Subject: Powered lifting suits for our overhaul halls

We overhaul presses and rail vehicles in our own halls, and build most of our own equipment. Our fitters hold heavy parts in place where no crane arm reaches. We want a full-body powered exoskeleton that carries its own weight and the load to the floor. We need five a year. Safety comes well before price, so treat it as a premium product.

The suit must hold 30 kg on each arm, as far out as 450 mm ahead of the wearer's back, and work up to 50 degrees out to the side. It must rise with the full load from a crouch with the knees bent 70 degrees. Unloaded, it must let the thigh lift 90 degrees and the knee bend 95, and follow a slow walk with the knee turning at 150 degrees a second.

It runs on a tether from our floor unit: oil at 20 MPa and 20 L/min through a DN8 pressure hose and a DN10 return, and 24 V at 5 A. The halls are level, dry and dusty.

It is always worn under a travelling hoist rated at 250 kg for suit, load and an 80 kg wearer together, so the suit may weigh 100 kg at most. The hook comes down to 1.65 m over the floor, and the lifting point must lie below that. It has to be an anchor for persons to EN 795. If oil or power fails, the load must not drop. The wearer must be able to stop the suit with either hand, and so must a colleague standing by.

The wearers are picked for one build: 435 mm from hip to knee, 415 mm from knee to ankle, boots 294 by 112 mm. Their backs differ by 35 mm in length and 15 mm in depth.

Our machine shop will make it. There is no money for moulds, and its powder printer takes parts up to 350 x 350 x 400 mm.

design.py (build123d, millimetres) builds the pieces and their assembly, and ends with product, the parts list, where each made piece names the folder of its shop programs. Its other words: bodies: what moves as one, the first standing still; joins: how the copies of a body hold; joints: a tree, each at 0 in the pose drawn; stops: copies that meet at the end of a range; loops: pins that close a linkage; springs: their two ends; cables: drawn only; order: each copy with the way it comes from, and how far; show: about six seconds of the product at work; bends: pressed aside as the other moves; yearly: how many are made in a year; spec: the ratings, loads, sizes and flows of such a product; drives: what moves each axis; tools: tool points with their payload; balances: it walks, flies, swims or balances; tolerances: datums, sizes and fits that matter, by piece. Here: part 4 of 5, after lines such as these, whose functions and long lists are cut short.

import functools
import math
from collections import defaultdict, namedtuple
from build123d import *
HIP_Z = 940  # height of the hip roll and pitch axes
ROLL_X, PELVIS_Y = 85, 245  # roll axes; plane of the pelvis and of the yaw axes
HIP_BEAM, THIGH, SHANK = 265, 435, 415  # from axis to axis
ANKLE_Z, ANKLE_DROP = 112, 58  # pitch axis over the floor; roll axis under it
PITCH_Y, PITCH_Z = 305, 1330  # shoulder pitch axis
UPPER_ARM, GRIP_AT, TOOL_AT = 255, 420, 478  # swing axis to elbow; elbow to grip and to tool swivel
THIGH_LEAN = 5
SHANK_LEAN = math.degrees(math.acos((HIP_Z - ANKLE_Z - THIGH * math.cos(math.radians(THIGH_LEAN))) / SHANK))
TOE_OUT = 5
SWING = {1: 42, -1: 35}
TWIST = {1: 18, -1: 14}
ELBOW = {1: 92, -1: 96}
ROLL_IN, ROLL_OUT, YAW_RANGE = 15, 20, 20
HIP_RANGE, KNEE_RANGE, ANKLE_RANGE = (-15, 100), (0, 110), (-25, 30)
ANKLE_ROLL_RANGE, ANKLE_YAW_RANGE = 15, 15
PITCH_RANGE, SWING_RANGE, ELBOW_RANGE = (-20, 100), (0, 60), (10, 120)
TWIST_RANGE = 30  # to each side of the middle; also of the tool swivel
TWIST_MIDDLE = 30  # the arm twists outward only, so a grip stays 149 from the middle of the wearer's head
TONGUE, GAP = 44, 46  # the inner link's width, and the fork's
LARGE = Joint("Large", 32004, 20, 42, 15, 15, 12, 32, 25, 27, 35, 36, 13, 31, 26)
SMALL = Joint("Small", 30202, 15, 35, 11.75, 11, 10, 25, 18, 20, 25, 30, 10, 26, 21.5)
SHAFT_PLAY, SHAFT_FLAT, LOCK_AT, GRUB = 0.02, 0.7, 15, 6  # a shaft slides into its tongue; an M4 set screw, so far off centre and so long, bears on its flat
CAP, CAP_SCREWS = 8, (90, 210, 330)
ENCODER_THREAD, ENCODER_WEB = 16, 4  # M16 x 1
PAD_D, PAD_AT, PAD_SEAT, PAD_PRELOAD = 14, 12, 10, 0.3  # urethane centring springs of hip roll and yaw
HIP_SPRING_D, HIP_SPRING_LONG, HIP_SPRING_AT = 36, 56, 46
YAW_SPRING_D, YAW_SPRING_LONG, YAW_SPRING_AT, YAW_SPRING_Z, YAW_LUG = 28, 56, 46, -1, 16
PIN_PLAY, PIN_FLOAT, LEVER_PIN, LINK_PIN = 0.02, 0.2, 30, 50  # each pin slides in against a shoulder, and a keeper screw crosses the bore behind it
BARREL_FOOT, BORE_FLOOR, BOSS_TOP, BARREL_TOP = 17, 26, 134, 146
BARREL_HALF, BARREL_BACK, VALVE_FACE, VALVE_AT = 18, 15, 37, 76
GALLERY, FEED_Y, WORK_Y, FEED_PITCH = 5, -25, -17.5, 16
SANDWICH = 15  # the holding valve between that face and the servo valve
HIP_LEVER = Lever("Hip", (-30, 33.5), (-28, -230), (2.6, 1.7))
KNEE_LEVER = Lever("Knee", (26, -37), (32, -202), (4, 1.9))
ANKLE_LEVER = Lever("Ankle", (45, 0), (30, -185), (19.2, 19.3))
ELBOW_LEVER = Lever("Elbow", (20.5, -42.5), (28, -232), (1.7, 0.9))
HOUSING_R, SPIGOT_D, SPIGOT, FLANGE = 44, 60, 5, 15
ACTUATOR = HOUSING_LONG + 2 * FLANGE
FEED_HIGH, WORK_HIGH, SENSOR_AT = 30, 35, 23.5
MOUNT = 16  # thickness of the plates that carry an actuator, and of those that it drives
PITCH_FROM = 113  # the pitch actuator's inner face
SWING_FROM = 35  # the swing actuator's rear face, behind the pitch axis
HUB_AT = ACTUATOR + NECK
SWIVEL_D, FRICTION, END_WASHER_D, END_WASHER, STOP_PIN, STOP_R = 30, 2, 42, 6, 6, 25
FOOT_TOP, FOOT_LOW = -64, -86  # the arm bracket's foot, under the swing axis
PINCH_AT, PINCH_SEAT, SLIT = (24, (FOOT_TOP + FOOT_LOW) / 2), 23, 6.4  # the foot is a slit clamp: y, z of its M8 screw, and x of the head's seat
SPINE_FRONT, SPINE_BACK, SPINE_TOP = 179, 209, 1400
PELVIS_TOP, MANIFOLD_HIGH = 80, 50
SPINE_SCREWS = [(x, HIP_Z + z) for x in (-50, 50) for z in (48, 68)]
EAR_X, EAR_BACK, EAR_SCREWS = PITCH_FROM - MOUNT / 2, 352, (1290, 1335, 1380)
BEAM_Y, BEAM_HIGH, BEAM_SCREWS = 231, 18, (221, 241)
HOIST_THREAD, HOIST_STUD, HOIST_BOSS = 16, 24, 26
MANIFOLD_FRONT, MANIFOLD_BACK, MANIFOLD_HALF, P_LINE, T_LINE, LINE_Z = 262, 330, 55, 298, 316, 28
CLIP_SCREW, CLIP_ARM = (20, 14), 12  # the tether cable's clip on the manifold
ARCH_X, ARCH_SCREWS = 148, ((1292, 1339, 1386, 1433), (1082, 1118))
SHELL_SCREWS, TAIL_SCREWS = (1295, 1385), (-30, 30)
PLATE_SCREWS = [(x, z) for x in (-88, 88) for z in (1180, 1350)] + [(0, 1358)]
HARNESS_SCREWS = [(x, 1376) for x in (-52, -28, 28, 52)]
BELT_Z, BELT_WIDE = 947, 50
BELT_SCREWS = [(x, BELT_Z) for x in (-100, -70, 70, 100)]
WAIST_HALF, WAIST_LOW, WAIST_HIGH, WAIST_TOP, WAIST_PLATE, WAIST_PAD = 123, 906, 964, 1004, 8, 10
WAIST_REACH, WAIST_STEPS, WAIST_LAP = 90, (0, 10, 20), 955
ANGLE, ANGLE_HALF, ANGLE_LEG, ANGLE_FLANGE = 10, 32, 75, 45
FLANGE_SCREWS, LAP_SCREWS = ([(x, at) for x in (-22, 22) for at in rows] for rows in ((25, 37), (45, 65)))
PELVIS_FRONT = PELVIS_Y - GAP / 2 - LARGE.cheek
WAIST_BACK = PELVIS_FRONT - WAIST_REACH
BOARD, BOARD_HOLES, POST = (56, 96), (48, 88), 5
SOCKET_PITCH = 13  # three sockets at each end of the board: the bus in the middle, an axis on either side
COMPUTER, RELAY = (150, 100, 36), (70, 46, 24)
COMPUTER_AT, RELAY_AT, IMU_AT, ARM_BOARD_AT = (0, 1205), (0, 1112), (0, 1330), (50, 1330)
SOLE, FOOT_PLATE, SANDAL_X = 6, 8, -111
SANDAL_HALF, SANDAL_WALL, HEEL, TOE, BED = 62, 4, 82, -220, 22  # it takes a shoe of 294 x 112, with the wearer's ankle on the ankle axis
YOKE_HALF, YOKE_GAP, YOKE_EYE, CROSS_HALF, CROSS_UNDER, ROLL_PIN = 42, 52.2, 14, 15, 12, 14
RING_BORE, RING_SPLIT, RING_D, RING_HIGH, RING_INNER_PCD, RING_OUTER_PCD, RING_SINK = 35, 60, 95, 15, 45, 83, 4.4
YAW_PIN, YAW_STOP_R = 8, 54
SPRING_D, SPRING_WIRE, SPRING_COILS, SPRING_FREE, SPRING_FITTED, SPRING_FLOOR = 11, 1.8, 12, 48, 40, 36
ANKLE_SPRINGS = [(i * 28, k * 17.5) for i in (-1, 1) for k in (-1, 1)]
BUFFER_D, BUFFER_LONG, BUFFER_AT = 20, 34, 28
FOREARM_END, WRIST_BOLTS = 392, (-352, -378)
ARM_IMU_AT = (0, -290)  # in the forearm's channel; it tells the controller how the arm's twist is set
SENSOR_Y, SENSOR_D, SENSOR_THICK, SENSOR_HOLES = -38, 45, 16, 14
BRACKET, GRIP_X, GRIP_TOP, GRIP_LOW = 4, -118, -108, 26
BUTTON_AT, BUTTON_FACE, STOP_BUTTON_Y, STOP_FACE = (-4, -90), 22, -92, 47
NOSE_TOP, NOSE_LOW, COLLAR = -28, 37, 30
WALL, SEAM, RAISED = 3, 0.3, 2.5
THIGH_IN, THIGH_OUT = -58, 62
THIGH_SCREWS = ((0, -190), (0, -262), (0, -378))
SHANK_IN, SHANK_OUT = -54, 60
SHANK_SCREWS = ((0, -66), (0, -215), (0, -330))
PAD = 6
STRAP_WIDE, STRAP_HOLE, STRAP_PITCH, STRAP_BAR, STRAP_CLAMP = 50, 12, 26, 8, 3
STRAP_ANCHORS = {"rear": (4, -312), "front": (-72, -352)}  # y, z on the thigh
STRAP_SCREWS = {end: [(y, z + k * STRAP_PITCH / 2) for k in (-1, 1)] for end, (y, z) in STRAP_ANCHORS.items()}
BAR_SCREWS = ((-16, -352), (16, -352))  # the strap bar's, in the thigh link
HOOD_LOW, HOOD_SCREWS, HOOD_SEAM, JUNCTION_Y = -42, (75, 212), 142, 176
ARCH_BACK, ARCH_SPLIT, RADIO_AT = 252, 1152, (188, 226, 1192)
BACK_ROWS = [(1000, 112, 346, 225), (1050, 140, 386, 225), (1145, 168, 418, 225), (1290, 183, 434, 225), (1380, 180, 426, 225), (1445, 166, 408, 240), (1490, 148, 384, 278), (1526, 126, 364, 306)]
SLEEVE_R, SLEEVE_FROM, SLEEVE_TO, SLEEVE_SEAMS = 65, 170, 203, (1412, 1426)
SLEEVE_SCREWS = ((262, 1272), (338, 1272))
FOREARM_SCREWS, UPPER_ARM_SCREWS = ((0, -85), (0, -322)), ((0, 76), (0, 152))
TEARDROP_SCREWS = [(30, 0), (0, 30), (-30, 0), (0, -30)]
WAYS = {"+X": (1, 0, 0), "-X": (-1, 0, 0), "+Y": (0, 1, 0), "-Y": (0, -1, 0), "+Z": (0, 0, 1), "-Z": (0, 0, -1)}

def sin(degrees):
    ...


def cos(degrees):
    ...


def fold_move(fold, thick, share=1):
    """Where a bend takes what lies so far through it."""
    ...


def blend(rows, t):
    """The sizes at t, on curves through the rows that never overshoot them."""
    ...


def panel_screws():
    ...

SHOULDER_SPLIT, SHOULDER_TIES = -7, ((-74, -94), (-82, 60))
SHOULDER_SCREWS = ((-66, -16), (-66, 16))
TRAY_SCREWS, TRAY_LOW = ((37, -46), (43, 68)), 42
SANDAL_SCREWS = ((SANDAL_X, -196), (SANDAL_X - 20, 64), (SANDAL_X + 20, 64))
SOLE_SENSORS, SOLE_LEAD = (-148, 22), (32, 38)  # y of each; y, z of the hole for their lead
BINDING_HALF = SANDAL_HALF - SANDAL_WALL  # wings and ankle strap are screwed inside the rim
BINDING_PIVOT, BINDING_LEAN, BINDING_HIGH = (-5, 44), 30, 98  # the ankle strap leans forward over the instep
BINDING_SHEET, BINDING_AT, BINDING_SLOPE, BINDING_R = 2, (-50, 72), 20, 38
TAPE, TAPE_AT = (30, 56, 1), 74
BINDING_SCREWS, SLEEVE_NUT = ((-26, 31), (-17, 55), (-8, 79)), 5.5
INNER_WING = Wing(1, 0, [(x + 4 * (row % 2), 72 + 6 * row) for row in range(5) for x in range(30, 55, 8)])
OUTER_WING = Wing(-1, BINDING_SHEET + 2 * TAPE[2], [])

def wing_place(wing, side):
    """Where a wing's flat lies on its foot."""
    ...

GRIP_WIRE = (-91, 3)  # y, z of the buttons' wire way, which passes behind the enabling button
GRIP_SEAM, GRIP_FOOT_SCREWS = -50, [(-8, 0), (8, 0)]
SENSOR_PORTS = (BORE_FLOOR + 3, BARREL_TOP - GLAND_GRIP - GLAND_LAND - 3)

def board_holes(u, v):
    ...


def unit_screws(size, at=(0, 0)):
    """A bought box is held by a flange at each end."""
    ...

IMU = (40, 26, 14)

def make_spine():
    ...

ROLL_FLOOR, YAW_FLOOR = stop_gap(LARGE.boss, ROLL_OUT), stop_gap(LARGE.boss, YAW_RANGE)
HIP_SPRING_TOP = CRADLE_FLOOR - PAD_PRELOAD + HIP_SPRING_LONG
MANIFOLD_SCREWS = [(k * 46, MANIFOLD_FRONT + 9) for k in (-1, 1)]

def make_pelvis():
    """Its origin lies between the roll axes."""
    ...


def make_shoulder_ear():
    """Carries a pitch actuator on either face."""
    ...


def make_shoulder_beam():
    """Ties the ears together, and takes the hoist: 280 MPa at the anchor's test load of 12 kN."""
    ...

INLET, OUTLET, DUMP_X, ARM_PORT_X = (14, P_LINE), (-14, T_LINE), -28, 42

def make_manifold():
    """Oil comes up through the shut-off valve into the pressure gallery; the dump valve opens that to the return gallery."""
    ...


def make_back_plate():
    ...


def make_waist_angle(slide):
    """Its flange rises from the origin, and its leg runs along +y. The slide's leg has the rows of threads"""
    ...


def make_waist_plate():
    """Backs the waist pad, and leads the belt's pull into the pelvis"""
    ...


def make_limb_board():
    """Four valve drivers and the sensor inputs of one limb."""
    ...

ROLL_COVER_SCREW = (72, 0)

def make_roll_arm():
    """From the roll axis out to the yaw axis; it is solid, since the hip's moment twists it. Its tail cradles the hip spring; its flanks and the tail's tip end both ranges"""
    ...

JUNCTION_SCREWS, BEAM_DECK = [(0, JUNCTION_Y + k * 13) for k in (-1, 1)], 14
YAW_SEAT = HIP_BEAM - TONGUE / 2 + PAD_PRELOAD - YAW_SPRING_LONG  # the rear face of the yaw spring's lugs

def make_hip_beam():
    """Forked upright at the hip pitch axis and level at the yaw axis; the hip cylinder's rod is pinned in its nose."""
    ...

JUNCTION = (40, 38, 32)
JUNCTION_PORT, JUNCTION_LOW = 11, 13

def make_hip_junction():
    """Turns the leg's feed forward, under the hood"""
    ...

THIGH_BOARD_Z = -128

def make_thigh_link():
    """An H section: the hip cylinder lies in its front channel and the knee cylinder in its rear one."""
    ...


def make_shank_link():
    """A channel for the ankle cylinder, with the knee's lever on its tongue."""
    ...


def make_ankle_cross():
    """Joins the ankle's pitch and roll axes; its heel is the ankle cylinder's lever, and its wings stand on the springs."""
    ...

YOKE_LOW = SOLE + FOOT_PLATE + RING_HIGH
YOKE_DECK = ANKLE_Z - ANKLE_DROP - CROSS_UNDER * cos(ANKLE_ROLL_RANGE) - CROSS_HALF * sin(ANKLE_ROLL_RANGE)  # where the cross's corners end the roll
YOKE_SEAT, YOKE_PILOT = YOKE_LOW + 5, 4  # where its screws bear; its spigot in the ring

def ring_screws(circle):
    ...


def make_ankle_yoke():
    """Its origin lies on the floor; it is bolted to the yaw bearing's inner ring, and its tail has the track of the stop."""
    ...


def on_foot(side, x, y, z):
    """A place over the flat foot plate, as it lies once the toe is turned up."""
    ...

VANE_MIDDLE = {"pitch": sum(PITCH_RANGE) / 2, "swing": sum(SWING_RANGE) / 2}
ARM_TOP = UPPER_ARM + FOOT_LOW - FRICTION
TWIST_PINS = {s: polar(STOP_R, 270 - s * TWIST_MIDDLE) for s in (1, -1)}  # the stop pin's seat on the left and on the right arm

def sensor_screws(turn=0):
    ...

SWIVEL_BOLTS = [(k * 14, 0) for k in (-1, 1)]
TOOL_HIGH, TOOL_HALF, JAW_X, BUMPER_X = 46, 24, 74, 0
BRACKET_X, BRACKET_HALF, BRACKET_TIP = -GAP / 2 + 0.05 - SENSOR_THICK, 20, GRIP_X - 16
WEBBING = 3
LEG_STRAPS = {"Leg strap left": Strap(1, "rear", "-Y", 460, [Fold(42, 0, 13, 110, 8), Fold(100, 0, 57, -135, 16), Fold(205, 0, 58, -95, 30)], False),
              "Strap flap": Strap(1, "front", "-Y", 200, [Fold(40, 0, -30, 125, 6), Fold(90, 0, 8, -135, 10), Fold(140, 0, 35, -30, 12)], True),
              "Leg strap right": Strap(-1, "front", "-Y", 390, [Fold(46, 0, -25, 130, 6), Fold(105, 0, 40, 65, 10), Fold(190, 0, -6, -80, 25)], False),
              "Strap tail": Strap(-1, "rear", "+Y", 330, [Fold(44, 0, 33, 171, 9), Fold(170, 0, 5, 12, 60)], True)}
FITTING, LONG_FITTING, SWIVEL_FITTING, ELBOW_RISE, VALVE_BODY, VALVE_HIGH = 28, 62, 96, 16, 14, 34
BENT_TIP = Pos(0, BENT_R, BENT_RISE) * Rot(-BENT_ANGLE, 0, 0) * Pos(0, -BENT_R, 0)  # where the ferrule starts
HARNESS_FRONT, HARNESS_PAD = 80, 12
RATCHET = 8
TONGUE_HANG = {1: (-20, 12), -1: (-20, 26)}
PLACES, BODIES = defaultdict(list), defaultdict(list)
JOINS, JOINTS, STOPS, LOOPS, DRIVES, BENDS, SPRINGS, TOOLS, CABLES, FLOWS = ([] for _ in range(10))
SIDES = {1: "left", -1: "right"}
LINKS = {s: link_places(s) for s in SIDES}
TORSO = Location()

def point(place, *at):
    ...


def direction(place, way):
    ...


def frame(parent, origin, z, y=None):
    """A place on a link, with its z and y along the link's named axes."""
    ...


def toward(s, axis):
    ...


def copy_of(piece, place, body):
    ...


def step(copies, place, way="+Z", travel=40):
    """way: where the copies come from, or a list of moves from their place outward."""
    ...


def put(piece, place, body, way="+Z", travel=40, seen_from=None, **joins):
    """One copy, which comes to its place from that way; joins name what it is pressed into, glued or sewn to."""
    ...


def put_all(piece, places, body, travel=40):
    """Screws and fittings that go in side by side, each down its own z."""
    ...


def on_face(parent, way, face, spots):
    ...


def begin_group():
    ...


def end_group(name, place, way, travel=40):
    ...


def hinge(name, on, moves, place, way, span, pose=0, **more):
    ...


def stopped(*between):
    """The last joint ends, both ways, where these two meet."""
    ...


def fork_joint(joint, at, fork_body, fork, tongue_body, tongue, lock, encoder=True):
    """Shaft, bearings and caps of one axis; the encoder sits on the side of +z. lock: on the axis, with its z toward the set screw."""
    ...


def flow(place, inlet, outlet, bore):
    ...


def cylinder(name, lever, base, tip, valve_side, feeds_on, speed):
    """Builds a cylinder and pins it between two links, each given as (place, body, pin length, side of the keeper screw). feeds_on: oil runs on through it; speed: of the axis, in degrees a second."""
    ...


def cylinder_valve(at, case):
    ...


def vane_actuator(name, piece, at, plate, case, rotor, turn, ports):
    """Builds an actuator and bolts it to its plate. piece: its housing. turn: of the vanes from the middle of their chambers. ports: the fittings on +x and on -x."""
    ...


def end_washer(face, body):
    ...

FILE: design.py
def cover(piece, place, body, way, travel, seat, spots, **joins):
    """A cover and its screws, which come from the same way."""
    name = put(piece, place, body, way, travel, **joins)
    put_all("Button screw M4x10", on_face(place, way, seat + WALL * (1 if "+" in way else -1), spots), body, 30)
    return name


def limb_board(face, body):
    put_all("Board post", on_face(face, "+Z", 0, board_holes(0, 0)), body, 20)
    put("Limb board", face * Pos(0, 0, POST), body, travel=20)
    put_all("Button screw M3x5", on_face(face, "+Z", POST + 1.6, board_holes(0, 0)), body, 20)


def build_frame():
    """Pelvis, spine, manifold and electronics."""
    pelvis = put("Pelvis", Pos(0, PELVIS_Y, HIP_Z), "torso")
    put("Spine", TORSO, "torso", "-Y")
    put_all("Cap screw M8x35", on_face(TORSO, "-Y", SPINE_FRONT + 9, SPINE_SCREWS), "torso", 50)
    for size, at, piece in ((COMPUTER, COMPUTER_AT, "Control computer"), (RELAY, RELAY_AT, "Safety relay"), (IMU, IMU_AT, "Inertial unit")):
        put(piece, frame(TORSO, (at[0], SPINE_BACK, at[1]), "+Y"), "torso")
        put_all("Button screw M4x10", on_face(TORSO, "+Y", SPINE_BACK + 3, unit_screws(size, at)), "torso", 20)
    for s in SIDES:
        limb_board(frame(TORSO, (s * ARM_BOARD_AT[0], SPINE_BACK, ARM_BOARD_AT[1]), "+Y", "-Z"), "torso")
        put("Shoulder ear", Pos(s * EAR_X, 0, 0), "torso", "+Y")
        put_all("Cap screw M8x35", on_face(TORSO, "-Y", SPINE_FRONT + 9, [(s * EAR_X, z) for z in EAR_SCREWS]), "torso", 50)
    put("Shoulder beam", Pos(0, 0, SPINE_TOP), "torso")
    put_all("Cap screw M6x20", on_face(TORSO, "+Z", SPINE_TOP + BEAM_HIGH - 7, [(s * EAR_X, y) for s in SIDES for y in BEAM_SCREWS]), "torso")
    put("Hoist eye", Pos(0, BEAM_Y, SPINE_TOP + HOIST_BOSS) * Rot(0, 0, 90), "torso")
    block_at = Pos(0, 0, HIP_Z + PELVIS_TOP)
    begin_group()
    put("Manifold", block_at, "torso")
    put_all("Dump valve", on_face(block_at, "-Y", MANIFOLD_FRONT, [(DUMP_X, LINE_Z)]), "torso", 60)
    put_all("Shut-off valve", on_face(block_at, "+Z", MANIFOLD_HIGH, [INLET]), "torso")
    put_all("Pressure sensor", on_face(block_at, "+Z", MANIFOLD_HIGH, [(OUTLET[0], P_LINE)]), "torso")
    for s in SIDES:
        put_all("Hose fitting", on_face(block_at, "+Z", MANIFOLD_HIGH, [(s * ARM_PORT_X, y) for y in (P_LINE, T_LINE)]), "torso")
        put_all("Hose fitting", on_face(block_at, toward(s, "X"), s * MANIFOLD_HALF, [(y, LINE_Z) for y in (P_LINE, T_LINE)]), "torso")
    clip = on_face(block_at, "+Y", MANIFOLD_BACK, [CLIP_SCREW])[0]
    put("Cable clip", clip, "torso")
    put("Button screw M4x10", clip * Pos(0, 0, WALL), "torso")
    put_all("Tether coupling", on_face(block_at, "-Z", 0, [INLET]), "torso")
    put_all("Return union", on_face(block_at, "-Z", 0, [OUTLET]), "torso")
    FLOWS.append(flow(block_at, (*INLET, 13), (MANIFOLD_HALF - 10, P_LINE, LINE_Z), GALLERY))
    FLOWS.append(flow(block_at, (MANIFOLD_HALF - 10, T_LINE, LINE_Z), (*OUTLET, 14), GALLERY))
    end_group("manifold", TORSO, "+Y", 130)
    put_all("Cap screw M8x65", on_face(block_at, "+Z", MANIFOLD_HIGH, MANIFOLD_SCREWS), "torso", 70)
    return pelvis


def centring_pads(floor, way, spots, body, tongue):
    """Two urethane springs that press on a tongue; gives the last of them with it."""
    for place in on_face(floor[0], way, floor[1] + PAD_SEAT * (1 if "-" in way else -1), spots):
        BENDS.append([put("Centring spring", place, body, travel=70, glue=floor[2]), tongue])
    return BENDS[-1]


def leg_straps(s, at, body):
    """The long strap, and the short one with its buckle."""
    inward, face, swinging = toward(-s, "X"), THIGH_IN - PAD - WEBBING, f"{SIDES[s]} buckle"
    for piece, strap in ((piece, strap) for piece, strap in LEG_STRAPS.items() if strap.side == s):
        place = at * Location(Plane((s * (THIGH_IN - PAD), *STRAP_ANCHORS[strap.anchor]), x_dir=WAYS[strap.way], z_dir=WAYS[inward])) * Pos(-STRAP_HOLE, 0)
        if not strap.buckle:
            put(piece, place, body, travel=10)
            continue
        tip = math.prod((fold_move(fold, WEBBING) for fold in strap.folds), start=place)
        buckle = frame(tip, (strap.long - 2, 0, -4), "-X", "-Z")
        begin_group()
        webbing, sewn = put(piece, place, body), [copy_of("Loop tab", buckle, body), copy_of("Strap loop", buckle, swinging)]
        step(sewn, buckle, "+Y", 10)
        JOINS.append([sewn[0], webbing, "sew"])
        JOINTS.append({"name": swinging, "type": "hinge", "on": body, "moves": swinging, "at": point(buckle, 0, 0, 0), "axis": direction(buckle, "+X"), "slack": True})
        end_group(piece.lower(), at, inward, 10)
    for end, anchor in STRAP_ANCHORS.items():
        put_all("Strap clamp", on_face(at, inward, s * face, [anchor]), body, 10)
        put_all("Button screw M4x35", on_face(at, inward, s * (face - STRAP_CLAMP), STRAP_SCREWS[end]), body)


def binding(s, at, body):
    """The sandal with its sensors, its two wings and its ankle strap."""
    side, pivot = SIDES[s], at * Pos(s * SANDAL_X, *BINDING_PIVOT)
    begin_group()
    sandal = put(f"Sandal {side}", at, body)
    for y in SOLE_SENSORS:
        put("Sole sensor", at * on_foot(s, SANDAL_X, y, BED), body, glue=sandal)
    for k, (piece, wing, tape) in enumerate((("Toe binding", INNER_WING, "Loop tape"), ("Binding flap", OUTER_WING, "Hook tape"))):
        place, hand = at * wing_place(wing, s), s * wing.hand
        spots = [(x, hand * y) for x, y in BINDING_SCREWS]
        begin_group()
        rubber = put(f"{piece} {side}", place, body)
        put(tape, frame(place, (BINDING_R + BINDING_SHEET + k * TAPE[2], hand * TAPE_AT, BINDING_HALF), "+X", "+Y"), body, toward(wing.hand, "Z"), 10, sew=rubber)
        end_group(f"{side} {piece.lower()}", at, "+Z", 40)
        step([copy_of("Sleeve nut", seat, body) for seat in on_face(place, "+Z", BINDING_SHEET, spots)], place, [(0, 0, 30), (0, -hand * 110, 0), (120, 0, 0)])
        put_all("Button screw M4x6", on_face(place, "-Z", -SANDAL_WALL, spots), body, 20)
    instep, (turn, droop) = pivot * Rot(BINDING_LEAN, 0, 0), TONGUE_HANG[s]
    step([copy_of("Ankle strap", instep, body), copy_of("Strap tongue", instep * Pos(13, 0, BINDING_HIGH + RATCHET - 3) * Rot(0, droop, 0) * Rot(0, 0, turn) * Pos(-14, 0, 3), body)], instep)
    for k in (-1, 1):
        put_all("Button screw M4x8", on_face(pivot, toward(k, "X"), k * SANDAL_HALF, [(0, 0)]), body, 20)
    end_group(f"{side} sandal", at, [(0, 0, 20), (0, -320, 70)])
    for x, y in SANDAL_SCREWS:
        put("Button screw M4x10", at * on_foot(s, x, y, SOLE + FOOT_PLATE + WALL), body, travel=120)


def build_leg(s, pelvis):
    side, at, out = SIDES[s], LINKS[s], toward(s, "X")
    arm_body, hip, thigh, shank, cross, yoke, foot = (f"{side} {link}" for link in ("roll arm", "hip", "thigh", "shank", "ankle cross", "ankle yoke", "foot"))
    arm_at, number = at["roll arm"] * Rot(0, 0, 90 - 90 * s), len(PLACES["Roll arm"]) + 1
    raised = {f"{side} knee": 75, f"{side} hip pitch": 40, f"{side} ankle pitch": 10}  # the foot is off the floor
    centring_pads((at["roll arm"], ROLL_FLOOR, pelvis), "-Z", [(k * PAD_AT, 0) for k in (-1, 1)], "torso", f"Roll arm-{number}")
    roll_spring = [put("Hip spring", frame(arm_at, (-HIP_SPRING_AT, 0, HIP_SPRING_TOP), "-Z"), "torso", travel=80, glue=pelvis), f"Roll arm-{number}"]
    BENDS.append(roll_spring)
    arm = put("Roll arm", arm_at, arm_body, "-Z", 70)
    fork_joint(LARGE, frame(at["roll arm"], (0, 0, 0), "+Y"), "torso", pelvis, arm_body, arm, frame(arm_at, (0, LOCK_AT, 0), "-Z"))
    hinge(f"{side} hip roll", "torso", arm_body, at["roll arm"], toward(-s, "Y"), (-ROLL_IN, ROLL_OUT), holds_by=roll_spring, after={**raised, f"{SIDES[-s]} hip roll": ROLL_OUT})
    stopped(arm, pelvis)
    cover("Roll arm cover", arm_at, arm_body, "+Z", 25, TONGUE / 2, [ROLL_COVER_SCREW])

    begin_group()
    beam = put("Hip beam", at["hip"], hip)
    yaw_spring = centring_pads((at["hip"], HIP_BEAM - YAW_FLOOR, beam), "+Y", [(k * PAD_AT, 0) for k in (-1, 1)], hip, arm)
    BENDS.append([put("Yaw spring", frame(at["hip"], (-s * YAW_SPRING_AT, YAW_SEAT, YAW_SPRING_Z), "+Y"), hip, travel=20), arm])
    junction = at["hip"] * Pos(0, JUNCTION_Y, BEAM_DECK)
    put("Hip junction", junction, hip)
    put_all("Cap screw M4x40", on_face(at["hip"], "+Z", BEAM_DECK + JUNCTION[2], JUNCTION_SCREWS), hip, 50)
    put_all("Bent hose fitting", on_face(junction, "+Z", JUNCTION[2], [(k * JUNCTION_PORT, 0) for k in (-1, 1)]), hip, 20)
    put_all("Hose fitting", on_face(junction, "-Y", -JUNCTION[1] / 2, [(k * JUNCTION_PORT, JUNCTION_LOW) for k in (-1, 1)]), hip, 20)
    end_group(f"{side} hip beam", at["hip"], "-Y", 70)
    fork_joint(LARGE, frame(at["hip"], (0, HIP_BEAM, 0), "+Z"), hip, beam, arm_body, arm, frame(at["hip"], (0, HIP_BEAM, LOCK_AT), "+Y"), encoder=False)
    hinge(f"{side} hip yaw", arm_body, hip, at["hip"] * Pos(0, HIP_BEAM, 0), toward(s, "Z"), (-YAW_RANGE, YAW_RANGE), holds_by=yaw_spring)
    stopped(arm, beam)

    upper = put("Thigh link", at["thigh"], thigh, "-Z", 70)
    fork_joint(LARGE, frame(at["hip"], (0, 0, 0), out), hip, beam, thigh, upper, frame(at["thigh"], (LOCK_AT, 0, 0), "-Y"))
    hinge(f"{side} hip pitch", hip, thigh, at["hip"], "-X", HIP_RANGE, -THIGH_LEAN)
    lower = put("Shank link", at["shank"], shank, "-Z", 70)
    fork_joint(LARGE, frame(at["thigh"], (0, 0, -THIGH), out), thigh, upper, shank, lower, frame(at["shank"], (LOCK_AT, 0, 0), "+Y"))
    hinge(f"{side} knee", thigh, shank, at["shank"], "+X", KNEE_RANGE, SHANK_LEAN - THIGH_LEAN)
    heel = put("Ankle cross", at["ankle cross"], cross, "-Z")
    fork_joint(SMALL, frame(at["shank"], (0, 0, -SHANK), out), shank, lower, cross, heel, frame(at["ankle cross"], (LOCK_AT, 0, 0), "-Y"))
    hinge(f"{side} ankle pitch", shank, cross, at["ankle cross"], "-X", ANKLE_RANGE, SHANK_LEAN)
    hip_ram = cylinder(f"{side} hip pitch", HIP_LEVER, (at["thigh"], thigh, LINK_PIN, "-Y"), (at["hip"], hip, LINK_PIN, "+Z"), "-Y", True, 180)
    knee_ram = cylinder(f"{side} knee", KNEE_LEVER, (at["thigh"], thigh, LINK_PIN, "+Y"), (at["shank"], shank, LEVER_PIN, "+Y"), "+Y", True, 200)
    ankle_ram = cylinder(f"{side} ankle pitch", ANKLE_LEVER, (at["shank"], shank, LINK_PIN, "+Y"), (at["ankle cross"], cross, LEVER_PIN, "+Z"), "+Y", False, 150)

    top = SOLE + FOOT_PLATE
    begin_group()
    plate = put(f"Foot plate {side}", at["foot"] * Pos(0, 0, SOLE), foot)
    put(f"Sole {side}", at["foot"], foot, "-Z", glue=plate)
    pin = put("Yaw stop pin", at["foot"] * Pos(0, YAW_STOP_R, SOLE), foot, press=plate)
    step([copy_of("Yaw bearing outer ring", at["foot"] * Pos(0, 0, top), foot), copy_of("Yaw bearing inner ring", at["ankle yoke"] * Pos(0, 0, top), yoke)], at["foot"])
    put_all("Cap screw M4x16", on_face(at["foot"], "+Z", YOKE_LOW - RING_SINK, ring_screws(RING_OUTER_PCD)), foot)
    turning = put("Ankle yoke", at["ankle yoke"], yoke)
    put_all("Cap screw M4x16", on_face(at["ankle yoke"], "+Z", YOKE_SEAT, ring_screws(RING_INNER_PCD)), yoke, 60)
    for k in (-1, 1):
        put("Roll bush", frame(at["ankle yoke"], (0, k * YOKE_GAP / 2, ANKLE_Z - ANKLE_DROP), toward(-k, "Y")), yoke, travel=20, press=turning)
    BENDS.append([put("Ankle buffer", at["ankle yoke"] * Pos(-s * BUFFER_AT, 0, YOKE_DECK), yoke), heel])
    springs = []
    for seat in on_face(at["ankle yoke"], "+Z", SPRING_FLOOR, ANKLE_SPRINGS):
        springs.append(put("Ankle spring", seat, yoke))
        SPRINGS.append({"copy": springs[-1], "from": [yoke, point(seat, 0, 0, 0)], "to": [cross, point(seat, 0, 0, SPRING_FITTED)]})
    end_group(f"{side} foot", at["ankle yoke"], "-Z", 40)
    put("Roll pin", frame(at["ankle cross"], (0, 0, -ANKLE_DROP), toward(-s, "Y")), cross, travel=90)
    put("Set screw", frame(at["ankle cross"], (s * (ROLL_PIN / 2 - SHAFT_FLAT + GRUB), 0, -ANKLE_DROP), out), cross)
    hinge(f"{side} ankle roll", cross, yoke, at["ankle cross"] * Pos(0, 0, -ANKLE_DROP), toward(-s, "Y"), (-ANKLE_ROLL_RANGE, ANKLE_ROLL_RANGE), holds_by=[springs[0], heel], after=raised)
    stopped(heel, turning)
    hinge(f"{side} ankle yaw", yoke, foot, at["ankle yoke"] * Pos(0, 0, YOKE_LOW), toward(s, "Z"), (-ANKLE_YAW_RANGE, ANKLE_YAW_RANGE), TOE_OUT)
    stopped(pin, turning)
    put(f"Ankle tray {side}", at["foot"], foot, out, 130)
    put_all("Button screw M4x10", on_face(at["foot"], "+Z", top + WALL, [(s * u, v) for u, v in TRAY_SCREWS]), foot, 130)
    binding(s, at["foot"], foot)

    limb_board(frame(at["thigh"], (s * (GAP / 2 + LARGE.cheek), 0, THIGH_BOARD_Z), out), thigh)
    inside = s * (-GAP / 2 - LARGE.cheek - STRAP_BAR)
    put("Strap bar", at["thigh"] * Pos(inside + s * STRAP_BAR / 2, 0, 0), thigh, toward(-s, "X"), 20)
    put_all("Button screw M6x20", on_face(at["thigh"], toward(-s, "X"), inside, BAR_SCREWS), thigh, 30)
    cylinder_valve(*knee_ram)
    cylinder_valve(*ankle_ram)
    cover(f"Hip hood {side}", at["hip"], hip, "+Z", 110, BEAM_DECK, [(0, HOOD_SCREWS[0])])
    put_all("Button screw M4x10", on_face(at["hip"], "+Z", GAP / 2 + LARGE.cheek + WALL, [(0, HOOD_SCREWS[1])]), hip, 30)
    for link, body, joint, spots, inner in (("Shank", shank, SMALL, SHANK_SCREWS, SHANK_IN), ("Thigh", thigh, LARGE, THIGH_SCREWS, THIGH_IN)):
        place, seat = at[link.lower()], s * (GAP / 2 + joint.cheek)
        cover(f"{link} shell {side}", place, body, out, 130, seat, spots[link == "Shank":])
        lid = cover(f"{link} lid {side}", place, body, toward(-s, "X"), 30, -seat, spots)
        for end in ("front", "rear"):
            put(f"{link} {end} pad", place * Pos(s * (inner - PAD / 2), 0, 0), body, toward(-s, "X"), 20, glue=lid)
    leg_straps(s, at["thigh"], thigh)
    cover(f"Knee cap {side}", at["shank"], shank, out, 50, s * (GAP / 2 + SMALL.cheek), SHANK_SCREWS[:1])
    cylinder_valve(*hip_ram)
    return {"hip": hip_ram, "knee": knee_ram, "ankle": ankle_ram}

def build_arm(s):
    side, at, out = SIDES[s], LINKS[s], toward(s, "X")
    shoulder, bracket, upper, fore, tool = (f"{side} {link}" for link in ("shoulder", "arm bracket", "upper arm", "forearm", "tool"))
    pitch, swing = frame(TORSO, (s * PITCH_FROM, PITCH_Y, PITCH_Z), out), frame(at["shoulder"], (0, SWING_FROM, 0), "-Y")
    aimed = lambda piece, k, up: (piece, toward(k * up, "Z"))  # on the face at k x; up is 1 or -1
    ends = vane_actuator(f"{side} shoulder pitch", "Vane housing", pitch, f"Shoulder ear-{1 if s > 0 else 2}", "torso", shoulder, s * VANE_MIDDLE["pitch"], [aimed("Elbow fitting", k, -k * s) for k in (1, -1)])
    hinge(f"{side} shoulder pitch", "torso", shoulder, Pos(s * PITCH_FROM, PITCH_Y, PITCH_Z), "-X", PITCH_RANGE)
    stopped(*ends)
    cover(f"Shoulder sleeve {side}", TORSO, "torso", out, 110, s * PITCH_FROM, SLEEVE_SCREWS)
    yoke = put(f"Shoulder yoke {side}", at["shoulder"], shoulder, out, 30)
    end_washer(pitch * Pos(0, 0, HUB_AT + MOUNT), shoulder)
    ends = vane_actuator(f"{side} shoulder swing", "Swing housing", swing, yoke, shoulder, bracket, s * (SWING[s] - VANE_MIDDLE["swing"]), [("Long hose fitting", None) if k == s else aimed("Swivel elbow", k, 1) for k in (1, -1)])
    hinge(f"{side} shoulder swing", shoulder, bracket, at["shoulder"], toward(-s, "Y"), SWING_RANGE, SWING[s])
    stopped(*ends)
    cover(f"Shoulder rear cover {side}", at["shoulder"], shoulder, "+Y", 90, SWING_FROM + MOUNT, [(s * u, v) for u, v in SHOULDER_SCREWS])
    put(f"Shoulder front cover {side}", at["shoulder"], shoulder, "-Y", 80)
    put_all("Tapping screw", on_face(at["shoulder"], "-Y", SHOULDER_SPLIT - WALL, [(s * u, v) for u, v in SHOULDER_TIES]), shoulder, 60)

    begin_group()
    arm = put("Upper arm", at["upper arm"], upper)
    pin = put("Stop pin", at["upper arm"] * Pos(*TWIST_PINS[s], ARM_TOP - 8), upper, press=arm)
    put("Friction washer", at["upper arm"] * Pos(0, 0, ARM_TOP), upper)
    hanger = put("Arm bracket", at["arm bracket"], bracket)
    end_washer(at["upper arm"] * Pos(0, 0, UPPER_ARM + FOOT_TOP), upper)
    put_all("Cap screw M8x40", on_face(at["arm bracket"], "+X", PINCH_SEAT, [PINCH_AT]), bracket, 55)
    put("Upper arm cover", at["upper arm"], upper, "-Z", 220)
    put_all("Button screw M4x10", on_face(at["upper arm"], "+X", 30 + WALL, UPPER_ARM_SCREWS), upper, 30)
    end_group(f"{side} upper arm", at["arm bracket"], "-Y", 120)
    end_washer(swing * Pos(0, 0, HUB_AT + MOUNT), bracket)
    cover("Teardrop cover", at["arm bracket"], bracket, "-Y", 130, SWING_FROM - HUB_AT - MOUNT, TEARDROP_SCREWS)
    hinge(f"{side} arm twist", bracket, upper, at["upper arm"] * Pos(0, 0, ARM_TOP), toward(s, "Z"), (TWIST_MIDDLE - TWIST_RANGE, TWIST_MIDDLE + TWIST_RANGE), TWIST[s],
          holds_by=[hanger, arm], after={f"{side} shoulder pitch": 45})
    stopped(pin, hanger)

    link = put("Forearm link", at["forearm"], fore, "-Z", 70)
    fork_joint(SMALL, frame(at["forearm"], (0, 0, 0), out), fore, link, upper, arm, frame(at["upper arm"], (LOCK_AT, 0, 0), "+Y"))
    hinge(f"{side} elbow", upper, fore, at["upper arm"], "-X", ELBOW_RANGE, ELBOW[s])
    elbow_ram = cylinder(f"{side} elbow", ELBOW_LEVER, (at["forearm"], fore, LINK_PIN, "+Y"), (at["upper arm"], upper, LEVER_PIN, "-Z"), "+Y", False, 90)
    cylinder_valve(*elbow_ram)
    put_all("Inertial unit", on_face(at["forearm"], "+Y", -19, [ARM_IMU_AT]), fore, 60)
    put_all("Button screw M4x10", on_face(at["forearm"], "+Y", -16, unit_screws(IMU, ARM_IMU_AT)), fore, 60)
    wrist = put("Wrist block", at["forearm"], fore, "-Z", 70)
    for k in (-1, 1):
        put_all("Button screw M6x20", on_face(at["forearm"], toward(k, "X"), k * (GAP / 2 + SMALL.cheek), [(3, z) for z in WRIST_BOLTS]), fore, 30)
    for k in (-1, 1):
        cover(f"Forearm cover {SIDES[k]}", at["forearm"], fore, toward(k, "X"), 60, k * (GAP / 2 + SMALL.cheek), FOREARM_SCREWS)

    hand = at["forearm"] * Pos(0, 0, -GRIP_AT)
    sensor = hand * Rot(0, 90 - 90 * s, 0) * Location(Plane((0.05 - GAP / 2, SENSOR_Y, 0), x_dir=(0, 1, 0), z_dir=(-1, 0, 0)))
    put("Force sensor", sensor, fore)
    put_all("Cap screw M4x50", on_face(at["forearm"], out, s * (GAP / 2 - 0.05), sensor_screws()), fore, 60)
    put("Grip bracket", hand * Rot(0, 90 - 90 * s, 0), fore, "-X")
    put_all("Button screw M4x10", on_face(at["forearm"], toward(-s, "X"), s * (BRACKET_X - BRACKET), sensor_screws(60)), fore, 30)
    held = hand * Pos(s * GRIP_X, 0, 0)
    begin_group()
    grip = put(f"Grip {side}", held, fore)
    put("Insert M6", frame(held, (0, GRIP_TOP, 0), "-Y"), fore, press=grip)
    for place in on_face(held, "+Y", GRIP_LOW, GRIP_FOOT_SCREWS):
        put("Insert M4", place, fore, press=grip)
    put("Enabling button", frame(held, (s * BUTTON_AT[0], BUTTON_AT[1], -BUTTON_FACE), "-Z"), fore, glue=grip)
    put("Stop button", frame(held, (-s * STOP_FACE, STOP_BUTTON_Y, 0), toward(-s, "X")), fore, glue=grip)
    end_group(f"{side} grip", held, "-Z", 50)
    put_all("Button screw M6x12", on_face(held, "-Y", GRIP_TOP - BRACKET, [(0, 0)]), fore, 20)
    put_all("Button screw M4x10", on_face(held, "+Y", GRIP_LOW + BRACKET, GRIP_FOOT_SCREWS), fore, 20)

    collar = frame(at["tool"], (0, NOSE_TOP - FRICTION, 0), "-Y")
    washer = put("Friction washer", collar * Pos(0, 0, -FRICTION), tool)
    begin_group()
    swivel = put("Tool swivel", collar, tool)
    pin = put("Stop pin", collar * Pos(0, -STOP_R, -8), tool, "-Z", press=swivel)
    end_group(f"{side} tool swivel", collar, "+Z", 80)
    end_washer(frame(at["tool"], (0, NOSE_LOW, 0), "+Y"), tool)
    seat = collar * Pos(0, 0, COLLAR) * Rot(0, 0, 90 - 90 * s)
    begin_group()
    put("Tool block", seat, tool)
    put("Tool jaw", seat, tool, "-Z")
    put_all("Cap screw M6x40", on_face(seat, "-Z", -28, [(JAW_X, k * 12) for k in (-1, 1)]), tool, 50)
    put_all("Bumper", on_face(seat, toward(-s, "Y"), -s * TOOL_HALF, [(BUMPER_X, 25)]), tool, 20)
    end_group(f"{side} tool", seat, "+Z", 40)
    put_all("Cap screw M8x35", on_face(seat, "+Z", TOOL_HIGH - 26, SWIVEL_BOLTS), tool, 70)
    hinge(f"{side} tool swivel", fore, tool, collar, toward(s, "Z"), (-TWIST_RANGE, TWIST_RANGE), holds_by=[washer, wrist])
    stopped(pin, wrist)
    TOOLS.append({"on": f"Tool block-{len(PLACES['Tool block'])}", "at": point(seat, 0, 0, TOOL_HIGH), "payload_kg": 30})
    return {"elbow": elbow_ram, "pitch": pitch, "swing": swing}


def harness():
    """Straps, belts, rings and buckle are sold as one."""
    wire, behind, parts = HARNESS_FRONT - 2, Pos(0, HARNESS_FRONT + HARNESS_PAD, 0), []
    for s, side in SIDES.items():
        parts += [(f"Harness strap {side}", TORSO), ("Harness slide", Pos(s * 40, wire, 1332)), ("D-ring", Pos(s * 38, wire, 1118)), ("D-ring", Pos(s * 96, wire, 996) * Rot(0, s * 135, 0)),
                  (f"Belt {side}", behind), ("Belt pad", behind * Pos(0, WEBBING + PAD / 2, 0) * Rot(0, 0, 90 - 90 * s)), ("Belt back", Pos(0, 0, BELT_Z) * Rot(0, 90 - 90 * s, 0))]
    parts += [("Back pad", TORSO), ("Crotch strap", behind * Pos(0, WEBBING, 0)), ("Belt buckle", behind * Pos(-22, 0, 790) * Rot(0, -6, 0)), ("Belt ring", behind * Pos(139, -2, 880))]
    step([copy_of(piece, place, "torso") for piece, place in parts], TORSO, "+Z", 520)


def dress_torso():
    """Back plate, waist plate, harness and shells."""
    bracket, slide = Pos(0, PELVIS_FRONT, WAIST_LAP) * Rot(180, 0, 0), Pos(0, WAIST_BACK, WAIST_LAP)
    put("Waist bracket", bracket, "torso", "+Y")
    put_all("Cap screw M6x20", on_face(bracket, "+Y", ANGLE, FLANGE_SCREWS), "torso")
    begin_group()
    put("Back plate", TORSO, "torso")
    harness()
    put_all("Button screw M6x10", on_face(TORSO, "+Y", SPINE_FRONT, HARNESS_SCREWS), "torso", 20)
    begin_group()
    plate = put("Waist plate", TORSO, "torso")
    put("Waist pad", Pos(0, WAIST_BACK - WAIST_PLATE - WAIST_PAD, 0), "torso", "-Y", glue=plate)
    put("Waist slide", slide, "torso", "+Y")
    put_all("Button screw M6x16", on_face(slide, "+Y", ANGLE, FLANGE_SCREWS), "torso")
    end_group("waist plate", TORSO, "-Z", 120)
    put_all("Button screw M6x16", on_face(TORSO, "-Y", WAIST_BACK - WAIST_PLATE, BELT_SCREWS), "torso", 20)
    end_group("harness", TORSO, "-Y", 400)
    put_all("Cap screw M6x20", on_face(bracket, "+Z", ANGLE, LAP_SCREWS), "torso")
    put_all("Button screw M6x16", on_face(TORSO, "-Y", SPINE_FRONT - 3, PLATE_SCREWS), "torso", 30)
    for s, side in SIDES.items():
        put(f"Arch foot {side}", TORSO, "torso", toward(s, "X"), 55)
        put_all("Button screw M4x10", on_face(TORSO, "-Y", SPINE_FRONT - WALL, [(s * ARCH_X, z) for z in ARCH_SCREWS[1]]), "torso", 50)
        horn = cover(f"Arch horn {side}", TORSO, "torso", "-Y", 200, SPINE_FRONT, [(s * ARCH_X, z) for z in ARCH_SCREWS[0]])
        cover(f"Back shell {side}", TORSO, "torso", "+Y", 190, EAR_BACK, [(s * EAR_X, z) for z in SHELL_SCREWS])
        put("Radio unit", Pos(s * (RADIO_AT[0] + 10), *RADIO_AT[1:]) * Rot(0, 0, 90 - 90 * s), "torso", "+X", glue=horn)
    cover("Back tail", TORSO, "torso", "+Y", 190, MANIFOLD_BACK, [(x, HIP_Z + PELVIS_TOP + 40) for x in TAIL_SCREWS])
    put("Back panel", TORSO, "torso", "+Y")
    put_all("Tapping screw", [frame(TORSO, (x, blend(BACK_ROWS, z)[1] + 4, z), "+Y") for x, z in panel_screws()], "torso", 30)


PELVIS = build_frame()
ARMS = {s: build_arm(s) for s in SIDES}
LEGS = {s: build_leg(s, PELVIS) for s in SIDES}
dress_torso()


# ================================================================ hoses and cables

ROUTES = {
    "tether pressure": [("torso", (0, 410, 740), (0, 520, 420), (0, 620, 90))],
    "tether return": [("torso", (-28, 410, 740), (-30, 520, 420), (-30, 620, 90))],
    "tether cable": [("torso", (-20, 285, 1108), (-6, 330, 1084), (8, 335.7, 1044), (8, 335.7, 1024), (8, 333, 1000), (4, 335, 920), (-2, 352, 844), (-14, 419, 743), (-15, 529, 423), (-15, 640, 90))],
    # Each leg hose loops out over the hip, with slack for its full roll and yaw
    "left leg pressure": [("torso", (130, 283, 1046), (200, 296, 1052)), ("hip", (-2, 270, 122))],
    "right leg pressure": [("torso", (130, 283, 1046), (225, 306, 1052)), ("hip", (26, 272, 120))],
    "left leg return": [("torso", (140, 283, 1058), (225, 302, 1068)), ("hip", (26, 270, 126))],
    "right leg return": [("torso", (140, 283, 1058), (200, 290, 1066)), ("hip", (-2, 264, 126))],
    "hip inner": [("hip", (-11, -49, 46))],
    "hip outer": [("hip", (11, -49, 46))],
    "knee inner": [("thigh", (-23, -50, -266), (-40, -32, -270), (-49, 16, -208), (-50, 24, -184), (-38, 39, -166), (-16, 53, -171))],
    "knee outer": [("thigh", (48, -15, -286), (47, 11, -279), (47, 27, -268), (47, 61, -248), (38, 75, -223), (37, 85, -212), (36, 93, -198), (31, 91, -178), (17, 71, -169))],
    "ankle inner": [("shank", (-14, 108, -56))],
    "ankle outer": [("shank", (14, 108, -56))],
    "arm return": [("torso", (83, 339, 1187), (132, 358, 1232))],
    # Each swing hose has a loop in the pack, which pays out as the shoulder pitches
    "swing pressure": [("torso", (120, 256, 1446), (70, 290, 1420), (50, 330, 1370), (32, 374, 1390), (22, 350, 1430), (22, 300, 1455), (40, 284, 1505), (140, 275, 1548))],
    "swing return": [("torso", (135, 266, 1456), (84, 300, 1425), (64, 335, 1360), (34, 388, 1380), (10, 355, 1436), (16, 280, 1450), (34, 262, 1490), (85, 250, 1510), (190, 268, 1534), (240, 282, 1533))],
    "left elbow pressure": [("arm bracket", (188, 13, -149)), ("upper arm", (79, 92, 11)), ("forearm", (28, 59, 49))],
    "right elbow pressure": [("arm bracket", (188, 13, -149)), ("upper arm", (79, 92, 11)), ("forearm", (-6, 58, 38))],
    "left elbow return": [("arm bracket", (162, 6, -181)), ("upper arm", (92, 70, 38)), ("forearm", (-6, 58, 28))],
    "right elbow return": [("arm bracket", (162, 6, -181)), ("upper arm", (92, 70, 38)), ("forearm", (28, 59, 28))],
    # The leg trunk and the swing valve's loom each have a loop in the pack, which pays out as the hip or the shoulder turns
    "leg trunk": [("torso", (60, 244, 1134), (66, 304, 1136), (86, 318, 1112), (98, 294, 1090), (106, 266, 1074), (115, 259, 1060), (183, 244, 978)), ("hip", (-22, 156, 37), (20, 124, 31), (40, 82, -2))],
    "roll encoder": [("torso", (75, 260, 1088), (88, 284, 1011), (85, 293, 968))],
    "hip valve": [("thigh", (42, -28, -65), (40, -44, -75), (37, -48, -88))],
    "hip encoder": [("thigh", (53, 2, -59), (51, -21, -36))],
    "knee valve": [("thigh", (42, 53, -240))],
    "knee encoder": [("thigh", (-21, 54, -337), (-11, 51, -348), (37, 33, -374))],
    "ankle valve": [("thigh", (40, -13, -288), (46, 28, -383)), ("shank", (34, 44, -52), (36, 59, -157))],
    "ankle encoder": [("shank", (-8, 54, -337), (43, 26, -368))],
    "sole": [("thigh", (45, 11, -191), (56, 10, -230), (47, 15, -305), (44, 35, -331), (35, 38, -410), (24, 49, -459)),
        ("shank", (22, 42, -69), (-1, 39, -97), (-9, 32, -127), (-30, 49, -171), (-26, 54, -225), (-33, 30, -267), (-45, 35, -374), (-46, 29, -413)), ("foot", (-40, 40, 70), (-42, 35, 46), (-51, 32, 38), (-64, 26, 27))],
    "sole sensors": [("foot", (SANDAL_X, -84, BED + 1.6))],
    "pitch valve": [("torso", (73, 267, 1400), (115, 297, 1404))],
    "pitch encoder": [("torso", (95, 305, 1402))],
    "swing valve": [("torso", (67, 221, 1258), (76, 226, 1230), (100, 228, 1222), (119, 230, 1250), (159, 241, 1409), (178, 255, 1418)), ("shoulder", (-64, -49, 63), (-50, -16, 55), (-45, 21, 45))],
    "swing encoder": [("shoulder", (1, 56, 44))],
    "elbow valve": [("torso", (71, 232, 1396), (81, 249, 1396), (121, 264, 1417), (159, 270, 1429), (187, 295, 1447), (224, 308, 1461), (233, 316, 1468), (271, 325, 1478),
        (354, 336, 1479), (430, 340, 1380)), ("upper arm", (60, 21, 144), (60, 25, 88), (42, 29, 48), (60, 46, -6)),
        ("forearm", (17, 33, -25), (17, 51, -74), (23, 55, -117), (27, 70, -144), (23, 90, -156))],
    "hand": [("torso", (58, 233, 1396), (68, 250, 1396), (125, 275, 1428), (214, 306, 1452), (228, 318, 1465), (354, 340, 1477), (428, 346, 1394)),
        ("upper arm", (59, 32, 129), (45, 48, 25), (36, 45, -18), (34, 16, -37)), ("forearm", (-16, 44, -72), (-40, 5, -263), (-39, 19, -348), (-31, 29, -391))],
    "elbow encoder": [("forearm", (-21, 97, -155), (-22, 85, -143), (-15, 77, -108), (19, 71, -70))],
    "enabling button": [("forearm", (-113, -91, -418.5), (-98, -91, -418.5), (-37, -88, -446), (-31, -30, -450))],
    "forearm inertial unit": [("forearm", (-4, 20, -325), (-22, 30, -360), (-27, 29, -392))],
    "stop button": [("torso", (60, 252, 1160), (84, 256, 1260), (76, 256, 1390), (125, 272, 1424), (165, 280, 1434), (186, 290, 1449), (214, 308, 1457), (230, 324, 1467), (354, 340, 1481), (428, 352, 1394)),
        ("upper arm", (59, 38, 129), (45, 54, 25), (36, 50, -20), (34, 16, -42)), ("forearm", (-17, 39, -72), (-40, 1, -263), (-39, 14, -318), (-38, 24, -362), (-31, 31, -391), (-39, 20, -397), (-43, -20, -394), (-46, -70, -394), (-62, -89, -396), (-96, -91, -415.5), (-120, -91, -415.5))],
    "leg feed": [("torso", (44, 225, 1144))],
    "arm feed": [("torso", (40, 250, 1150), (50, 250, 1250), (50, 234, 1267))],
    "radio": [("torso", (52, 242, 1075), (105, 249, 1072), (143, 259, 1062))],
}
HOSE, LOOM, LEAD = 8, 4, 2.5
VALVE_PLUG = SANDWICH + 21  # over the actuator's valve face


def end(body, place, at, way):
    """Where a line leaves a part, and which way."""
    return body, point(place, *at), direction(place, way)


def line(name, d, first, last, s=1, finish="black rubber"):
    """A hose or cable from one end to the other, through the points of its route."""
    via = [(link if link == "torso" else f"{SIDES[s]} {link}", point(LINKS[s][link], s * x, y, z)) for link, *points in ROUTES.get(name, []) for x, y, z in points]
    through = [list(first)]
    for (body, here), before, after in zip(via, [first, *via], [*via[1:], last]):
        come, go = Vector(here) - Vector(before[1]), Vector(after[1]) - Vector(here)
        through.append([body, here, [round(v, 4) for v in (come / come.length ** 2 + go / go.length ** 2).normalized()]])
    CABLES.append({"d": d, "finish": finish, "through": through + [[last[0], last[1], [-v for v in last[2]]]]})
    return CABLES[-1]["through"]


def outward(place, s):
    """1 if the x of a place points away from the robot's middle."""
    return 1 if s * direction(place, "+X")[0] > 0 else -1


def barrel_port(ram, s, k, top):
    at, body = ram
    return end(body, at, (outward(at, s) * k * FEED_PITCH / 2, FEED_Y, BOSS_TOP + FITTING if top else BARREL_FOOT - FITTING), "+Z" if top else "-Z")


def barrel_valve(ram, s):
    """Wires both pressure sensors to the valve's body, and gives the outer and the inner side of its plug."""
    at, body = ram
    for z, k in zip(SENSOR_PORTS, (1, -1)):
        line("", LEAD, end(body, at, (0, -VALVE_FACE - 10, z + k * 4.5), toward(k, "Z")), end(body, at, (0, -VALVE_FACE - SANDWICH - 4, VALVE_AT - k * 17), toward(-k, "Z")))
    return [end(body, at, (k * 13.5, -VALVE_FACE - VALVE_PLUG, VALVE_AT), toward(k, "X")) for k in (outward(at, s), -outward(at, s))]


def vane_valve(at, body):
    """Likewise; its plug faces the actuator's rear."""
    for k in (-1, 1):
        line("", LEAD, end(body, at, (k * SENSOR_AT, HOUSING_R + 14, ACTUATOR / 2), "+Y"), end(body, at, (k * 13.5, HOUSING_R + VALVE_PLUG, ACTUATOR / 2), toward(k, "X")))
    return [end(body, at, (u, HOUSING_R + VALVE_PLUG, ACTUATOR / 2 - 13), "-Z") for u in (-4, 4)]


def encoder_lead(body, place, face, way):
    """The lead leaves the side of the encoder whose shoulder has its middle at face."""
    return end(body, place, [a + 10 * b for a, b in zip(face, WAYS[way])], way)


def socket(body, board, across, along):
    """One of a limb board's six sockets: across is -1, 0 or 1, along -1 or 1."""
    return end(body, board, (across * SOCKET_PITCH, along * BOARD[1] / 2, POST + 3.2), toward(along, "Y"))


def unit_plug(size, at, u, k, deep=16):
    """On the top or the underside of a boxed unit."""
    return end("torso", TORSO, (at[0] + u, SPINE_BACK + deep, at[1] + k * size[1] / 2), toward(k, "Z"))


def spiral_wrap(through, r=8, pitch=10):
    """A plastic spiral round a stretch of a loom."""
    path = Edge.make_spline([Vector(p) for _, p, _ in through], tangents=[Vector(through[k][2]) for k in (0, -1)])
    steps, coil = int(4 * path.length / pitch), []
    for k in range(steps + 1):
        at, along = path.position_at(k / steps), path.tangent_at(k / steps)
        side = along.cross(Vector(0, 1, 0)).normalized()
        out = side * cos(90 * k) + along.cross(side) * sin(90 * k)
        body = min(through, key=lambda p: (Vector(p[1]) - at).length)[0]
        coil.append([body, [round(v, 2) for v in at + out * r], [round(v, 3) for v in (along.cross(out) * r + along * pitch / math.tau).normalized()]])
    CABLES.append({"d": 3, "finish": "black plastic", "through": coil})


def cable_tie(centre, lean, wide, deep):
    """A white tie round the tether's hoses and cable."""
    at = Pos(*centre) * Rot(lean, 0, 0)
    ring = [["torso", point(at, wide * cos(a), deep * sin(a), 0), direction(at, tuple(Vector(-wide * sin(a), deep * cos(a)).normalized()))] for a in range(0, 361, 60)]
    CABLES.append({"d": 3, "finish": "white plastic", "through": ring})


TETHER_TIES = [((-5, 342, 837), 35, 27, 20), ((-16, 480, 560), 16, 27, 15)]  # centre, lean and half sizes
BLOCK_AT = Pos(0, 0, HIP_Z + PELVIS_TOP)
OIL = {"pressure": (-1, P_LINE), "return": (1, T_LINE)}


def wire_leg(s):
    at, rams, (hip, thigh, shank, foot) = LINKS[s], LEGS[s], (f"{SIDES[s]} {link}" for link in ("hip", "thigh", "shank", "foot"))
    for oil, (gallery, y) in OIL.items():
        k = s * gallery
        lane = "outer" if k > 0 else "inner"
        junction = at["hip"] * Pos(s * k * JUNCTION_PORT, JUNCTION_Y, BEAM_DECK)
        line(f"{SIDES[s]} leg {oil}", HOSE, end("torso", BLOCK_AT, (s * (MANIFOLD_HALF + FITTING), y, LINE_Z), toward(s, "X")), end(hip, junction * Pos(0, 0, JUNCTION[2]) * BENT_TIP, (0, 0, FITTING - 11), "+Z"), s)
        line(f"hip {lane}", HOSE, end(hip, junction, (0, -JUNCTION[1] / 2 - FITTING, JUNCTION_LOW), "-Y"), barrel_port(rams["hip"], s, k, True), s)
        line(f"knee {lane}", HOSE, barrel_port(rams["hip"], s, k, False), barrel_port(rams["knee"], s, k, False), s)
        line(f"ankle {lane}", HOSE, barrel_port(rams["knee"], s, k, True), barrel_port(rams["ankle"], s, k, False), s)
    board = frame(at["thigh"], (s * (GAP / 2 + LARGE.cheek), 0, THIGH_BOARD_Z), toward(s, "X"))
    plug = lambda across, along: socket(thigh, board, s * across, along)
    hip_valve, knee_valve, ankle_valve = (barrel_valve(rams[name], s) for name in ("hip", "knee", "ankle"))
    large, small = (GAP / 2 + joint.cheek + CAP + 3 for joint in (LARGE, SMALL))
    line("leg trunk", LOOM, unit_plug(COMPUTER, COMPUTER_AT, s * 56, -1), plug(0, 1), s)
    line("leg feed", LEAD, unit_plug(RELAY, RELAY_AT, s * 20, 1), unit_plug(COMPUTER, COMPUTER_AT, s * 56, -1), s)
    line("roll encoder", LEAD, unit_plug(COMPUTER, COMPUTER_AT, s * 46, -1, 28), encoder_lead("torso", at["roll arm"], (0, large, 0), "+Z"), s)
    line("hip valve", LOOM, plug(-1, 1), hip_valve[0], s)
    line("hip encoder", LEAD, plug(1, 1), encoder_lead(hip, at["hip"], (s * large, 0, 0), "-Z"), s)
    line("knee valve", LOOM, plug(1, -1), knee_valve[0], s)
    line("knee encoder", LEAD, knee_valve[1], encoder_lead(thigh, at["thigh"], (s * large, 0, -THIGH), "+Z"), s)
    line("ankle valve", LOOM, plug(-1, -1), ankle_valve[0], s)
    line("ankle encoder", LEAD, ankle_valve[1], encoder_lead(shank, at["shank"], (s * small, 0, -SHANK), "+Z"), s)
    ball, heel = (at["foot"] * on_foot(s, SANDAL_X, y, BED + 1.3) for y in SOLE_SENSORS)
    line("sole", LEAD, plug(0, -1), end(foot, heel, (s * 30, 0, 0), toward(s, "X")), s)
    line("sole sensors", LEAD, end(foot, ball, (0, 34, 0), "+Y"), end(foot, heel, (0, -34, 0), "-Y"), s)


def wire_arm(s):
    at, arm, shoulder, fore = LINKS[s], ARMS[s], f"{SIDES[s]} shoulder", f"{SIDES[s]} forearm"
    for oil, (k, y) in OIL.items():
        along = ACTUATOR / 2 + k * FEED_PITCH / 2
        rear, front = (end("torso", TORSO, (s * (PITCH_FROM + along), PITCH_Y - up * (HOUSING_R + ELBOW_RISE), PITCH_Z + FEED_HIGH + up * FITTING), toward(up, "Z")) for up in (-1, 1))
        line(f"arm {oil}", HOSE, end("torso", BLOCK_AT, (s * ARM_PORT_X, y, MANIFOLD_HIGH + FITTING), "+Z"), rear, s)
        line(f"swing {oil}", HOSE, front, end(shoulder, arm["swing"], (-s * (HOUSING_R + ELBOW_RISE), FEED_HIGH + SWIVEL_FITTING, along), "+Y"), s)
        line(f"{SIDES[s]} elbow {oil}", HOSE, end(shoulder, arm["swing"], (s * (HOUSING_R + LONG_FITTING), FEED_HIGH, along), toward(s, "X")), barrel_port(arm["elbow"], s, -s * k, True), s)
    board = frame(TORSO, (s * ARM_BOARD_AT[0], SPINE_BACK, ARM_BOARD_AT[1]), "+Y", "-Z")
    plug = lambda across, along: socket("torso", board, s * across, -along)
    pitch_valve, swing_valve, elbow_valve = vane_valve(arm["pitch"], "torso")[::s], vane_valve(arm["swing"], shoulder)[::s], barrel_valve(arm["elbow"], s)
    behind, grip = (MOUNT + ENCODER_WEB) / 2 + 6, at["forearm"] * Pos(s * GRIP_X, GRIP_WIRE[0], GRIP_WIRE[1] - GRIP_AT)
    line("arm trunk", LOOM, unit_plug(COMPUTER, COMPUTER_AT, s * 50, 1, 9), plug(0, -1), s)
    line("arm feed", LEAD, unit_plug(RELAY, RELAY_AT, s * 14, 1, 20), unit_plug(COMPUTER, COMPUTER_AT, s * 50, 1, 9), s)
    line("pitch valve", LOOM, plug(-1, 1), pitch_valve[0], s)
    line("pitch encoder", LEAD, pitch_valve[1], end("torso", arm["pitch"], (0, 0, -behind - 2), "-Z"), s)
    line("swing valve", LOOM, plug(1, -1), swing_valve[0], s)
    line("swing encoder", LEAD, swing_valve[1], end(shoulder, arm["swing"], (0, 7, -behind - 1), "+Y"), s)
    loom = line("elbow valve", LOOM, plug(1, 1), elbow_valve[0], s)
    if s > 0:
        spiral_wrap([p for p in loom if p[1][0] > SLEEVE_TO + 30 and p[1][2] > PITCH_Z - 70])
    line("elbow encoder", LEAD, elbow_valve[1], encoder_lead(fore, at["forearm"], (s * (GAP / 2 + SMALL.cheek + CAP + 3), 0, 0), "-Z"), s)
    sensor = at["forearm"] * Pos(s * (BRACKET_X + SENSOR_THICK / 2), SENSOR_Y, -GRIP_AT)
    line("hand", LOOM, plug(0, 1), end(fore, sensor, (0, 21, 0), "+Y"), s)
    line("forearm inertial unit", LEAD, end(fore, at["forearm"], (0, -10, ARM_IMU_AT[1] - IMU[1] / 2), "-Z"), end(fore, sensor, (0, 21, 0), "+Y"), s)
    line("enabling button", LEAD, end(fore, grip, (s * BUTTON_AT[0], 0, -3.7), toward(s, "X")), end(fore, sensor, (0, 21, 0), "+Y"), s)
    line("stop button", LEAD, unit_plug(RELAY, RELAY_AT, s * 8, 1, 20), end(fore, grip, (s * (20 - STOP_FACE), 0, 1.5), toward(s, "X")), s)
    line("radio", LEAD, unit_plug(RELAY, RELAY_AT, s * 20, -1, 12), end("torso", TORSO, (s * (RADIO_AT[0] + 10), RADIO_AT[1] + 30, RADIO_AT[2] - 28), "-Z"), s)


def wire_torso():
    floor = lambda x, y, d: ("torso", [x, y, d / 2], [0, -1, 0])
    line("tether pressure", 15, end("torso", BLOCK_AT, (*INLET, -102), "-Z"), floor(20, 780, 15))
    line("tether return", 15, end("torso", BLOCK_AT, (*OUTLET, -102), "-Z"), floor(-10, 780, 15))
    line("tether cable", 8, end("torso", TORSO, (-14, SPINE_BACK + RELAY[2], RELAY_AT[1]), "+Y"), floor(5, 800, 8), finish="white rubber")
    for tie in TETHER_TIES:
        cable_tie(*tie)
    line("", 6, unit_plug(RELAY, RELAY_AT, 0, 1), unit_plug(COMPUTER, COMPUTER_AT, 0, -1))
    line("inertial unit", 4, unit_plug(COMPUTER, COMPUTER_AT, 0, 1, 9), unit_plug(IMU, IMU_AT, 0, -1, 9))
    line("shut-off valve", 4, end("torso", TORSO, (INLET[0], SPINE_BACK + RELAY[2], RELAY_AT[1] - 8), "+Y"), end("torso", BLOCK_AT, (INLET[0], INLET[1] - 15, MANIFOLD_HIGH + 34), "-Y"))
    line("dump valve", 4, unit_plug(RELAY, RELAY_AT, 8, -1), end("torso", BLOCK_AT, (DUMP_X + 15, MANIFOLD_FRONT - 36, LINE_Z), "+X"))
    line("supply sensor", LEAD, unit_plug(COMPUTER, COMPUTER_AT, -14, -1, 30), end("torso", BLOCK_AT, (OUTLET[0], P_LINE, MANIFOLD_HIGH + 14), "+Z"))


wire_torso()
for hand in SIDES:
    wire_leg(hand)
    wire_arm(hand)


def placed(piece, shape):
    return [at * shape for at in PLACES[piece]]


if __name__ == "__main__":
    assembly = Compound(children=[
        *placed("Spine", make_spine()),  # Spine
        *placed("Pelvis", make_pelvis()),  # Pelvis
        *placed("Shoulder ear", make_shoulder_ear()),  # Shoulder ear
        *placed("Shoulder beam", make_shoulder_beam()),  # Shoulder beam
        *placed("Manifold", make_manifold()),  # Manifold
        *placed("Back plate", make_back_plate()),  # Back plate
        *placed("Waist plate", make_waist_plate()),  # Waist plate
        *placed("Waist bracket", make_waist_angle(slide=False)),  # Waist bracket
        *placed("Waist slide", make_waist_angle(slide=True)),  # Waist slide
        *placed("Limb board", make_limb_board()),  # Limb board
        *placed("Roll arm", make_roll_arm()),  # Roll arm
        *placed("Hip beam", make_hip_beam()),  # Hip beam
        *placed("Hip junction", make_hip_junction()),  # Hip junction
        *placed("Thigh link", make_thigh_link()),  # Thigh link
        *placed("Shank link", make_shank_link()),  # Shank link
        *placed("Ankle cross", make_ankle_cross()),  # Ankle cross
        *placed("Ankle yoke", make_ankle_yoke()),  # Ankle yoke
